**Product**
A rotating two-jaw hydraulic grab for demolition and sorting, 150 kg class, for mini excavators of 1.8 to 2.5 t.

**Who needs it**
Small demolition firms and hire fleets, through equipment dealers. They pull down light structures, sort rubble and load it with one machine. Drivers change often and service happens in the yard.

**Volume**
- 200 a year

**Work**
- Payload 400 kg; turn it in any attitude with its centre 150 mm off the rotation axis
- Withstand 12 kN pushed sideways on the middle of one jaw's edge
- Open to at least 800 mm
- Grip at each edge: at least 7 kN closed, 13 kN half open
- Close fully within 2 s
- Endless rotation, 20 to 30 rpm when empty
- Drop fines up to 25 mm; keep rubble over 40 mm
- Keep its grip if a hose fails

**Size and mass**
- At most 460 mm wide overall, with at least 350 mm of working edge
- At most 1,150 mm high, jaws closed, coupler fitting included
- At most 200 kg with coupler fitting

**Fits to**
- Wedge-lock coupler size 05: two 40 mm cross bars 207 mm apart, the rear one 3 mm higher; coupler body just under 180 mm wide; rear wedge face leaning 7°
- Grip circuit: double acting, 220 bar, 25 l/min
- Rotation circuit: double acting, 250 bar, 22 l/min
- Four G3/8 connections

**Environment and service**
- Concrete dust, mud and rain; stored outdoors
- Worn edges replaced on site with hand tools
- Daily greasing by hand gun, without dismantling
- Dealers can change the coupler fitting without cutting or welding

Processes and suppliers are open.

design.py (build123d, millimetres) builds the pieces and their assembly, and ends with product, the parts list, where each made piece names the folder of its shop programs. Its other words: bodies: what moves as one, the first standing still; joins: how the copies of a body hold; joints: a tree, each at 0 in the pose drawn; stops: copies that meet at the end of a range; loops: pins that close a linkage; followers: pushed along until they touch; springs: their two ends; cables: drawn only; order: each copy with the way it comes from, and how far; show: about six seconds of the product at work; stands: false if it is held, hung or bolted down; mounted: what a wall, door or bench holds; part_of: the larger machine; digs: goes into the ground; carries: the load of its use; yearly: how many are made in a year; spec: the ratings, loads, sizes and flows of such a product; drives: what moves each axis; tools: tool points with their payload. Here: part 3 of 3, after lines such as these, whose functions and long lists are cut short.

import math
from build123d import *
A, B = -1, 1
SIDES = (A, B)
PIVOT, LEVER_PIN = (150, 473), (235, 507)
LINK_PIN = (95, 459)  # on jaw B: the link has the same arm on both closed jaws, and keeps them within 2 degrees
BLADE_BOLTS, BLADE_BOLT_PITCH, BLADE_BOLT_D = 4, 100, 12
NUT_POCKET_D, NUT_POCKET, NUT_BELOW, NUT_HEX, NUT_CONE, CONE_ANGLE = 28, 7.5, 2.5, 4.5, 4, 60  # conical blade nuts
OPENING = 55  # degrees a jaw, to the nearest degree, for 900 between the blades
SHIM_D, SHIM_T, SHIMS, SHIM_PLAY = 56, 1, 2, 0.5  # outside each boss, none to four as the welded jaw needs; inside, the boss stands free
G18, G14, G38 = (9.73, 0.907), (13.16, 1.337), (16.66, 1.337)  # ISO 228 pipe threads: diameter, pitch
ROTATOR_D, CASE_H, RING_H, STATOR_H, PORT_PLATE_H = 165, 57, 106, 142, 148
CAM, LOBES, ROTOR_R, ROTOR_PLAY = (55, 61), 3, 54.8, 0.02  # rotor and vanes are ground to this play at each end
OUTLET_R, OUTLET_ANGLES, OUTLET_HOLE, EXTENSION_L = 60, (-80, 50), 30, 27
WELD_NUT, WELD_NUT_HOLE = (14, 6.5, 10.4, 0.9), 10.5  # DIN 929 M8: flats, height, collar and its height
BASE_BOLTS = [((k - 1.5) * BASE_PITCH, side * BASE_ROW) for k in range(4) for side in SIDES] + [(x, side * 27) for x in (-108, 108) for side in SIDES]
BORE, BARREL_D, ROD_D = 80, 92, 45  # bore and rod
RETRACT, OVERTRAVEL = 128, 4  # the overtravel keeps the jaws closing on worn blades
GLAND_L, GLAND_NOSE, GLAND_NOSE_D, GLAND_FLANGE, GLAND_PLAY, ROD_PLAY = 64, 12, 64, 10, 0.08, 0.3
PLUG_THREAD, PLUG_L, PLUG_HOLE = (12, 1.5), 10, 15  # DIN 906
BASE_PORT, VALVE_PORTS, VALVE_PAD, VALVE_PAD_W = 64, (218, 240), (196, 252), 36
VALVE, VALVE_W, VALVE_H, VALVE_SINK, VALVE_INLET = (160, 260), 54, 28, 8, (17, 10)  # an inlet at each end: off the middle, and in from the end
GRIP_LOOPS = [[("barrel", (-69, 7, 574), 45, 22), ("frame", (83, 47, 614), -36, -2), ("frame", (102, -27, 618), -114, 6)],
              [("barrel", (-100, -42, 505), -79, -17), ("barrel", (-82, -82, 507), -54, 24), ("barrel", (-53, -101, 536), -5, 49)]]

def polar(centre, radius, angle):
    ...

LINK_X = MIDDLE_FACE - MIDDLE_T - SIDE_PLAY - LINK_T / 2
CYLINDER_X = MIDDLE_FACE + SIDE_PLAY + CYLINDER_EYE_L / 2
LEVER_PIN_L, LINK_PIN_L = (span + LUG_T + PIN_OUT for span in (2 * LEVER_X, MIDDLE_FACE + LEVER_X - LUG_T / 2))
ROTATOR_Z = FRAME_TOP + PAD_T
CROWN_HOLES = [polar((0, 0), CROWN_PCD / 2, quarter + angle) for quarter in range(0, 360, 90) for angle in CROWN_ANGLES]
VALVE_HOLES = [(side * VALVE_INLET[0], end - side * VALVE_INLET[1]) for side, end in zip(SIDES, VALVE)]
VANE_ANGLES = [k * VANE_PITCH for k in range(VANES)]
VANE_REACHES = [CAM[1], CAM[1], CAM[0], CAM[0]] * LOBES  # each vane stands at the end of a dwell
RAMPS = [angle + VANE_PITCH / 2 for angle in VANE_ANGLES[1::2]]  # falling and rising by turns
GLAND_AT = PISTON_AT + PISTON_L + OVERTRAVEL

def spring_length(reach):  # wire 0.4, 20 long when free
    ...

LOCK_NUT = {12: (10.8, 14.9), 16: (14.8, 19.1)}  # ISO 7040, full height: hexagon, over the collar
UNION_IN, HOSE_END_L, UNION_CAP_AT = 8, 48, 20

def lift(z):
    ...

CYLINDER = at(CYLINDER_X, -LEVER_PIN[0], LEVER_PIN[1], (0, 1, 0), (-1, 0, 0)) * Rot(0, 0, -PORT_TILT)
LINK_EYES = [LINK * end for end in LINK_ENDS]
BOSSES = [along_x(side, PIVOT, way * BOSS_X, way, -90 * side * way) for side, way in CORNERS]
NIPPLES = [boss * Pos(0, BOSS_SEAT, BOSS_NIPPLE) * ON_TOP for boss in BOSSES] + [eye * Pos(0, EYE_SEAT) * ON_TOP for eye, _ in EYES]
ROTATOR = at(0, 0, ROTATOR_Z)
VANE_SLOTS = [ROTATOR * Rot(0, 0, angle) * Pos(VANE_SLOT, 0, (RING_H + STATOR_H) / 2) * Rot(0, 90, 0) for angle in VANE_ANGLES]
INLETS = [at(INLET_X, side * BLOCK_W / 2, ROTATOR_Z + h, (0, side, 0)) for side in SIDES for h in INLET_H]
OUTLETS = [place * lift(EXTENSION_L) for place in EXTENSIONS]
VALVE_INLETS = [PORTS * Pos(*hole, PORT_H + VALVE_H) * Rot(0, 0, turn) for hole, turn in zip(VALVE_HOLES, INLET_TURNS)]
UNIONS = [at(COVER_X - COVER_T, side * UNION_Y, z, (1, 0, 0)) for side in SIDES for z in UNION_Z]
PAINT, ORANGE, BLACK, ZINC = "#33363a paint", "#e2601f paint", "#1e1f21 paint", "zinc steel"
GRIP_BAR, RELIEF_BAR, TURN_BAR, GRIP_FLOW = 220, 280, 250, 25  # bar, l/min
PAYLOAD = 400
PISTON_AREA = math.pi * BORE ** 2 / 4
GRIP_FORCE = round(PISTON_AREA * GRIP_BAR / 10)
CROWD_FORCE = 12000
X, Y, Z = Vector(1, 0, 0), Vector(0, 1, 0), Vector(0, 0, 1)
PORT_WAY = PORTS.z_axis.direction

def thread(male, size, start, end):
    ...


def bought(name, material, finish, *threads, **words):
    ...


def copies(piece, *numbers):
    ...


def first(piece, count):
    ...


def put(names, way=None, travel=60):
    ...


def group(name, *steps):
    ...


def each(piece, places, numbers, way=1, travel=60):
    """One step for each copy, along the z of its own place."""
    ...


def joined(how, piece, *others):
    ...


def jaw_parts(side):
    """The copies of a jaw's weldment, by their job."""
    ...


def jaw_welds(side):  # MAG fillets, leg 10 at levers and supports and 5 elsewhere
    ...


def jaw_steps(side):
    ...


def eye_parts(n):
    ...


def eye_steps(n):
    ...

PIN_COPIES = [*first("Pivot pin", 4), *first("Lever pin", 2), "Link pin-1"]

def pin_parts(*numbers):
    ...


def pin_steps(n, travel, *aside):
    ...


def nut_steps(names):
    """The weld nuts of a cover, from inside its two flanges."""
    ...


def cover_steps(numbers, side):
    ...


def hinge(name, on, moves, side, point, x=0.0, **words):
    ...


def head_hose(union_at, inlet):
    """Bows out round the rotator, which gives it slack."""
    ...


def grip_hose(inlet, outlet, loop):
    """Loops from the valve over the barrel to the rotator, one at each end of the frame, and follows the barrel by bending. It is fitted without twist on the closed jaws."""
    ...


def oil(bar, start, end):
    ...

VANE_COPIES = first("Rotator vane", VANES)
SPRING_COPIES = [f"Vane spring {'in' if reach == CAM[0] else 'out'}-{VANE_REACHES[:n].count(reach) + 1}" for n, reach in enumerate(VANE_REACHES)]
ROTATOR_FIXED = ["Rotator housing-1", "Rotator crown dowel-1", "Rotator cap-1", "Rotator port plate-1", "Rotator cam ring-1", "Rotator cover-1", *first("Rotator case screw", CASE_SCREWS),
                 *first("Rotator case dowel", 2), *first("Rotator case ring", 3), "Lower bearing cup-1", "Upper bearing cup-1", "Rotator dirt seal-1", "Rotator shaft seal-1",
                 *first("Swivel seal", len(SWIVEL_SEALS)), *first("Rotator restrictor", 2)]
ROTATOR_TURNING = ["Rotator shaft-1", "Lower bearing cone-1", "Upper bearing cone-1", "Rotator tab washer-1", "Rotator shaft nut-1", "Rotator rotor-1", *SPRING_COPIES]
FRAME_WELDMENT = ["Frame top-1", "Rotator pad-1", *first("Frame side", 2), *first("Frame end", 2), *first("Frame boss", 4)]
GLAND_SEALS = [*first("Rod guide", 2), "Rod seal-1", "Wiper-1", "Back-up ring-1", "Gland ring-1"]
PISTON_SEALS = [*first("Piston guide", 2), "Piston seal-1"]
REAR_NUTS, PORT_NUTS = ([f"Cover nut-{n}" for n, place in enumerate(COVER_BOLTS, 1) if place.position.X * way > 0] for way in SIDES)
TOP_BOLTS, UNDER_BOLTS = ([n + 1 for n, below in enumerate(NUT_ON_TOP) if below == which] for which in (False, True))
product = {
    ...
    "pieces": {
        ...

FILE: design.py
        "Holding valve": bought(f"double counterbalance valve, flange type, G1/4, 350 bar 40 l/min, both reliefs set to {RELIEF_BAR} bar", "steel", "blackened steel",
                                *[thread(False, G14, (*hole, VALVE_H), (*hole, VALVE_H - 12)) for hole in VALVE_HOLES]),
        "Outlet extension": bought("hydraulic extension, male and female G1/4, 400 bar", "steel", ZINC, thread(True, G14, 0, -10), thread(False, G14, EXTENSION_L, EXTENSION_L - 13)),
        "Port plug": bought("taper plug DIN 906 M12x1.5", "steel", ZINC, thread(True, PLUG_THREAD, 0, -PLUG_L)),
        "Bulkhead union": bought("hydraulic bulkhead union G3/8, 400 bar", "steel", ZINC, thread(True, G38, 0, UNION_CAP_AT + 10), thread(True, G38, -UNION_IN, -UNION_IN - 10)),
        "Union nut": bought("bulkhead lock nut G3/8", "steel", ZINC, thread(False, G38, 0, 6)),
        "Union cap": bought("hydraulic blanking cap G3/8", "steel", ZINC, thread(False, G38, 0, 10)),
        # Each hose end is drawn as one piece with its swivel nut and its sealed ISO 1179-2 stud
        "Hose end": bought("swaged hose end, straight, G3/8 DN8", "steel", ZINC, thread(False, G38, 0, 10)),
        "Head hose bend": bought("swaged hose end, 90 degrees, G3/8 DN8", "steel", ZINC, thread(True, G38, 0, -10)),
        "Grip hose bend": bought("swaged hose end, 90 degrees, G1/4 DN6", "steel", "blackened steel", thread(True, G14, 0, -10)),
        "Cover nut": bought("weld nut DIN 929 M8", "steel", ORANGE, thread(False, (8, 1.25), -WELD_NUT[3], WELD_NUT[1])),
        # Bolts of class 10.9 and nuts of class 10 carry the grab and the blades; M10 are drawn up to 80 N m, M12 to 130 and M16 to 300
        "Adapter nut": bought("lock nut ISO 7040 M12, class 10", "steel", ZINC, thread(False, (12, 1.75), 0, LOCK_NUT[12][1])),
        "Flange nut": bought("lock nut ISO 7040 M16, class 10", "steel", "blackened steel", thread(False, (16, 2), 0, LOCK_NUT[16][1])),
        "Blade nut": bought("conical nut for wear parts M12, 60 degrees, class 10", "steel", "blackened steel", thread(False, (BLADE_BOLT_D, 1.75), 0, NUT_HEX + NUT_CONE)),
        "Grease nipple": bought("grease nipple DIN 71412 A G1/8", "steel", ZINC, thread(True, G18, 0, -6)),
        "Nipple cap": bought("dust cap with pull rim for grease nipple", "TPE", "#d8262c plastic"),
        "Piston seal": bought("piston seal 80 x 64.5 x 6.3, 400 bar", "TPU", "#2a62b8 plastic"),
        "Rod seal": bought("rod seal, U ring 45 x 53 x 5.8, 400 bar", "TPU", "#2a62b8 plastic"),
        "Wiper": bought("rod wiper 45 x 53 x 5/8, ISO 6195 A", "TPU", "#2a62b8 plastic"),
        "Back-up ring": bought("back-up ring 75.2 x 80 x 1.4", "TPU", "#2a62b8 plastic"),
        "Piston guide": bought("split guide ring 80 x 77 x 8, bronze-filled", "PTFE", "black plastic", flexible=True),
        "Rod guide": bought("split guide ring 45 x 48 x 8, bronze-filled", "PTFE", "black plastic", flexible=True),
        "Gland ring": {"bought": "ORING 74.5x3", "material": "rubber NBR"},
        "Rod ring": {"bought": "ORING 26.5x2", "material": "rubber NBR"},
        "Port ring": {"bought": "ORING 8x2", "material": "rubber NBR"},
        **{name: {"bought": standard, "finish": ZINC} for name, standard in {
            "Adapter bolt": "ISO4017 M12x55 10.9", "Adapter washer": "ISO7089 M12", "Cover bolt": "ISO4017 M8x25",
            "Frame bolt": "ISO4017 M8x16", "Rotator screw": "ISO4762 M12x35 10.9"}.items()},
        **{f"{name} washer": bought(f"wedge-lock washer pair DIN 25201 M{d}", "steel", ZINC) for name, d in (("Valve", 6), ("Cover", 8), ("Rotator", 12))},
        # Blade nuts, flag bolts, the piston, its locking screw and the gland are set with medium thread locker, which has no join of its own here
        **{name: {"bought": standard, "finish": "blackened steel"} for name, standard in {
            "Flange bolt": "ISO4017 M16x80 10.9", "Blade screw": "ISO10642 M12x20 10.9", "Flag bolt": "ISO10642 M10x20 10.9",
            "Valve screw": "ISO4762 M6x30", "Locking screw": "ISO4026 M6x16"}.items()},
    },
    "bodies": {
        "head": ["Head-1", *ROTATOR_FIXED],
        "frame": [*FRAME_WELDMENT, *ROTATOR_TURNING, *first("Flange bolt", 4), *first("Flange nut", 4), *first("Outlet extension", 2), *first("Grip hose bend", 2),
                  *first("Pivot bush", 4), *first("Shim", 4 * SHIMS),
                  *first("Grease nipple", 4), *first("Nipple cap", 4), *first("Frame cover", 2), *first("Frame bolt", 4), *first("Cover washer", 12)[8:]],
        "jaw A": [*sum(jaw_parts(A).values(), []), *pin_parts(1, 2, 5)],
        "jaw B": [*sum(jaw_parts(B).values(), []), *pin_parts(3, 4, 6, 7)],
        "link": ["Link bar-1", *eye_parts(1), *eye_parts(2)],
        "barrel": ["Barrel-1", "Cylinder base-1", "Cylinder eye-1", *eye_parts(3), "Port block-1", "Port plug-1", "Valve pad-1", "Feed pipe-1", "Holding valve-1", *first("Port ring", 2),
                   *first("Valve washer", 4), *first("Valve screw", 4), *copies("Grip hose bend", 3, 4), "Gland-1", *GLAND_SEALS],
        "rod": ["Rod-1", "Cylinder eye-2", *eye_parts(4), "Piston-1", "Rod ring-1", "Locking screw-1", *PISTON_SEALS],
        **{f"vane {n + 1}": [name] for n, name in enumerate(VANE_COPIES)},
    },
    # Weld beads are not drawn
    "joins": [
        *jaw_welds(A), *jaw_welds(B),
        *joined("weld", "Adapter base-1", *first("Adapter cheek", 2)),  # unbroken inside, stitched between the bolts outside
        *joined("weld", "Wedge bar-1", *first("Adapter cheek", 2)),
        *joined("weld", "Frame top-1", "Rotator pad-1", *first("Frame side", 2), *first("Frame end", 2)),
        *[join for n in (1, 2) for join in joined("weld", f"Frame side-{n}", *first("Frame end", 2), *copies("Frame boss", n, n + 2))],
        *joined("weld", "Rear cover-1", *REAR_NUTS), *joined("weld", "Port cover-1", *PORT_NUTS),  # projection welds
        *joined("weld", "Barrel-1", "Cylinder base-1", "Port block-1", "Valve pad-1"),
        *joined("solder", "Feed pipe-1", "Port block-1", "Valve pad-1"),  # silver brazed by torch
        ["Cylinder eye-1", "Cylinder base-1", "weld"], ["Cylinder eye-2", "Rod-1", "weld"],
        *[join for n, eye in enumerate(["Link bar-1"] * 2 + first("Cylinder eye", 2), 1) for join in (*joined("press", eye, *eye_parts(n)[:2]), [eye, f"Nipple guard-{n}", "weld"])],
        *joined("press", "Rotator cover-1", "Rotator dirt seal-1", "Lower bearing cup-1", *first("Rotator case dowel", 2)),
        *joined("press", "Rotator housing-1", "Upper bearing cup-1", "Rotator cap-1", "Rotator crown dowel-1"), ["Rotator shaft-1", "Lower bearing cone-1", "press"],
        *[[f"Pivot bush-{n}", f"Frame boss-{n}", "press"] for n in range(1, 5)],
        *[[name, f"Pin flag-{n}", "weld"] for n, name in enumerate(PIN_COPIES, 1)],
        *[[f"Nipple cap-{n}", f"Grease nipple-{n}", "snap"] for n in range(1, len(NIPPLES) + 1)],
    ],
    "joints": [
        {"name": "rotation", "type": "hinge", "on": "head", "moves": "frame", "at": [0, 0, ROTATOR_Z + RING_H], "axis": [0, 0, 1]},
        hinge("jaw A", "frame", "jaw A", A, PIVOT, range=[0, OPENING]),
        hinge("jaw B", "frame", "jaw B", B, PIVOT),
        hinge("link", "jaw A", "link", A, LEVER_PIN, LINK_X),
        hinge("barrel", "jaw A", "barrel", A, LEVER_PIN, CYLINDER_X),
        {"name": "cylinder", "type": "slide", "on": "barrel", "moves": "rod", "at": [CYLINDER_X, GLAND_AT - LEVER_PIN[0], LEVER_PIN[1]], "axis": [0, 1, 0], "range": [-RETRACT, 0]},
        *[{"name": f"vane {n + 1}", "type": "slide", "on": "frame", "moves": f"vane {n + 1}", "at": [*polar((0, 0), ROTOR_R, angle), ROTATOR_Z + (RING_H + STATOR_H) / 2],
           "axis": [*polar((0, 0), 1, angle), 0], "range": [CAM[0] - reach, CAM[1] - reach]} for n, (angle, reach) in enumerate(zip(VANE_ANGLES, VANE_REACHES))],
    ],
    "springs": [{"copy": name, "from": ["frame", list(slot.position)], "to": [f"vane {n + 1}", list((slot * lift(spring_length(reach))).position)]}
                for n, (name, slot, reach) in enumerate(zip(SPRING_COPIES, VANE_SLOTS, VANE_REACHES))],
    "followers": [{"joint": f"vane {n + 1}", "between": [name, "Rotator cam ring-1"], "toward": 1} for n, name in enumerate(VANE_COPIES)],
    "loops": [
        {"between": ["link", "jaw B"], "at": [LINK_X, *LINK_PIN], "axis": [1, 0, 0]},
        {"between": ["rod", "jaw B"], "at": [CYLINDER_X, *LEVER_PIN], "axis": [1, 0, 0]},
    ],
    "stops": [
        {"joint": "cylinder", "at": 0, "between": first("Blade", 2)},
        {"joint": "cylinder", "at": -RETRACT, "between": ["Piston-1", "Cylinder base-1"]},
    ],
    "drives": [
        # 236 cm3 a turn: 700 N m at 210 bar and 830 at 250, after losses; restrictors hold it to 25 rpm; it has no brake, and trapped oil holds it
        {"joint": "rotation", "by": ["Rotator cam ring-1", "Rotator rotor-1"], "rated": 700, "peak": 830, "speed": 150, "brake": False},
        {"joint": "cylinder", "by": ["Barrel-1", "Piston-1"], "rated": GRIP_FORCE, "peak": GRIP_FORCE, "speed": round(GRIP_FLOW * 1e6 / 60 / PISTON_AREA), "brake": True},
    ],
    "tools": [{"on": "Blade-1", "at": [0, 0, 0], "payload_kg": PAYLOAD}],
    # There is no wiring. The carrier supplies two double-acting circuits, and its spring-centred valves and safety lever stop both.
    # Rotation, 250 bar and 22 l/min: the two lower unions, two DN8 hoses, the rotator's lower ports, restrictors, relief valves, the vane motor.
    # Grip, 220 bar and 25 l/min: the two upper unions, two DN8 hoses, the swivel, two DN6 hoses, the holding valve with its reliefs, the two ends of the barrel.
    # The union caps come off for the carrier's hoses. All six hoses are compact wire-braid hose, ISO 11237 R19 (SAE 100R19), for 280 bar:
    # DN6 may bend to R50, and DN8, which lies at R68, to R55. Their spiral guard is not drawn
    "cables": [
        *[head_hose(union_at, inlet) for union_at, inlet in zip(UNIONS, INLETS)],
        *[grip_hose(*ends) for ends in zip(VALVE_INLETS, OUTLETS, GRIP_LOOPS)],
    ],
    "order": [
        group("jaw A", *jaw_steps(A)),
        group("jaw B", *jaw_steps(B)),
        group("link", put("Link bar-1"), *[put(f"Nipple guard-{n}", LINK_EYES[n - 1].y_axis.direction, 30) for n in (1, 2)], *eye_steps(1), *eye_steps(2)),
        group("gland", put("Gland-1"), *[put(name, Y, 70) for name in GLAND_SEALS[:-2]], *[put(name, -Y, 40) for name in GLAND_SEALS[-2:]]),
        group("piston", put("Piston-1"), put("Piston seal-1", -Y, 60), put("Piston guide-1", -Y, 50), put("Piston guide-2", Y, 50)),
        group("rod", put("Rod-1"), put("Cylinder eye-2", Y), put("Nipple guard-4", Z, 30), *eye_steps(4), put("@gland", -Y, 140), put("Rod ring-1", -Y, 60), put("@piston", -Y), put("Locking screw-1", PORT_WAY, 30)),
        # Block and pad are welded all round on the open barrel; then the pipe is brazed in, the bore honed right through, and the base welded in
        group("cylinder", put("Barrel-1"), put(["Port block-1", "Valve pad-1"], PORT_WAY, 30), put("Feed pipe-1", -Y, 170), put("Port plug-1", -Y, 20),
              put("Cylinder base-1", -Y, 30), put("Cylinder eye-1", -Y), put("Nipple guard-3", Z, 30), *eye_steps(3), put("@rod", Y, 140),
              put(first("Port ring", 2), PORT_WAY, 20), put("Holding valve-1", PORT_WAY, 40), put(first("Valve washer", 4), PORT_WAY, 20), put(first("Valve screw", 4), PORT_WAY, 50),
              put(copies("Grip hose bend", 3, 4), PORT_WAY, 30)),
        group("frame", put("Frame top-1"), put("Rotator pad-1", Z, 30), put(first("Frame side", 2), -Z), put(first("Frame end", 2), -Z, 280),
              *each("Frame boss", BOSSES, range(1, 5)), *each("Pivot bush", BOSSES, range(1, 5)),
              *each("Grease nipple", NIPPLES, range(1, 5), travel=30), *each("Nipple cap", NIPPLES, range(1, 5), travel=30),
              put(ROTATOR_FIXED + ROTATOR_TURNING + VANE_COPIES, Z), put(first("Flange bolt", 4), -Z, 280), put(first("Flange nut", 4), Z, 26),
              put(first("Outlet extension", 2), -Z, 290), put(first("Grip hose bend", 2), -Z, 280)),
        group("adapter", put("Adapter base-1"), put(first("Adapter cheek", 2), Z), put("Wedge bar-1", -X)),
        group("head", put("Head-1"), put("Head plate-1", -Z, 150), put("@adapter", Z), put(first("Adapter washer", len(BASE_BOLTS)), Z, 20),
              put(first("Adapter washer", 2 * len(BASE_BOLTS))[len(BASE_BOLTS):], -Z, 150),
              put(copies("Adapter bolt", *TOP_BOLTS), Z, 160), put(copies("Adapter nut", *TOP_BOLTS), -Z, 150),
              put(copies("Adapter bolt", *UNDER_BOLTS), -Z, 170), put(copies("Adapter nut", *UNDER_BOLTS), Z, 21)),
        group("rear cover", put("Rear cover-1"), *nut_steps(REAR_NUTS)),
        group("port cover", put("Port cover-1"), *nut_steps(PORT_NUTS), put(first("Bulkhead union", 4), -X),
              put(first("Union nut", 4), X, 40), put(first("Union cap", 4), X, 30), put(first("Hose end", 4), -X, 30)),
        put("@jaw B"), put("@link", -Z, 40), *pin_steps(7, LINK_PIN_L + 0.5, [0, -100, 0]), put("@cylinder", Z, 100), *pin_steps(6, 320), put("@jaw A", -Y, 250), *pin_steps(5, 320),
        put("@frame", Z, 240),
        *[put(copies("Shim", 4 * layer + 2 * k + 1, 4 * layer + 2 * k + 2), (0, side, 3), 120) for layer in range(SHIMS) for k, side in enumerate(SIDES)],
        *[step for n in range(1, 5) for step in pin_steps(n, 140)],
        *[step for n, way in enumerate(SIDES, 1) for step in (put(f"Frame cover-{n}", X * way, 100), put(copies("Cover washer", 7 + 2 * n, 8 + 2 * n), X * way, 20), put(copies("Frame bolt", 2 * n - 1, 2 * n), X * way, 30))],
        *each("Head hose bend", INLETS, range(1, 5), travel=30),
        put("@head", Z, 160), put(first("Rotator washer", len(CROWN_HOLES)), Z, 170), put(first("Rotator screw", len(CROWN_HOLES)), Z, 170),
        put("@port cover", X, 100), put("@rear cover", -X, 100), *[put(copies("Cover shim", n, n + 2), X * way) for n, way in enumerate(SIDES, 1)],
        *[step for numbers, side in zip((range(1, 5), range(5, 9)), SIDES) for step in cover_steps(numbers, side)],
    ],
    "show": [
        {"move": {"cylinder": -RETRACT, "rotation": 90}, "seconds": 1.6},
        {"move": {"cylinder": -RETRACT / 6}, "seconds": 1.3},
        {"move": {"rotation": 270}, "seconds": 1.3},
        {"move": {"cylinder": -2 * RETRACT / 3}, "seconds": 0.8},
        {"move": {"cylinder": 0, "rotation": 360}, "seconds": 1.1},
    ],
    "carries": [{"on": first("Shell A", 1) + first("Shell B", 1), "newtons": round(PAYLOAD * 9.81)}],
    "spec": {
        "grams": 197500,
        "loads": [{"in": "Barrel-1", "bar": RELIEF_BAR}, {"on": "Blade-1", "newtons": CROWD_FORCE, "way": [0, -1, 0], "at": [0, 0, 0]}],
        "work": [{"drive": "cylinder", "by": "fluid", "out": "jaw A", "travel": OPENING, "rated": GRIP_FORCE}],
        "flows": [
            *[oil(TURN_BAR, inlet * lift(-5), ROTATOR * Pos(*polar((0, 0), ROTOR_R + 1.5, angle), STATOR_H - 5)) for inlet, angle in zip(INLETS[::2], RAMPS)],
            *[oil(GRIP_BAR, inlet * lift(-5), outlet * lift(-5)) for inlet, outlet in zip(INLETS[1::2], OUTLETS)],
            *[oil(GRIP_BAR, inlet * lift(-5), CYLINDER * Pos(0, (BORE + GLAND_NOSE_D) / 4, port)) for inlet, port in zip(VALVE_INLETS, (BASE_PORT, VALVE_PORTS[1]))],
        ],
        "mates": [["Bulkhead union-1", "G3/8"]],
    },
}
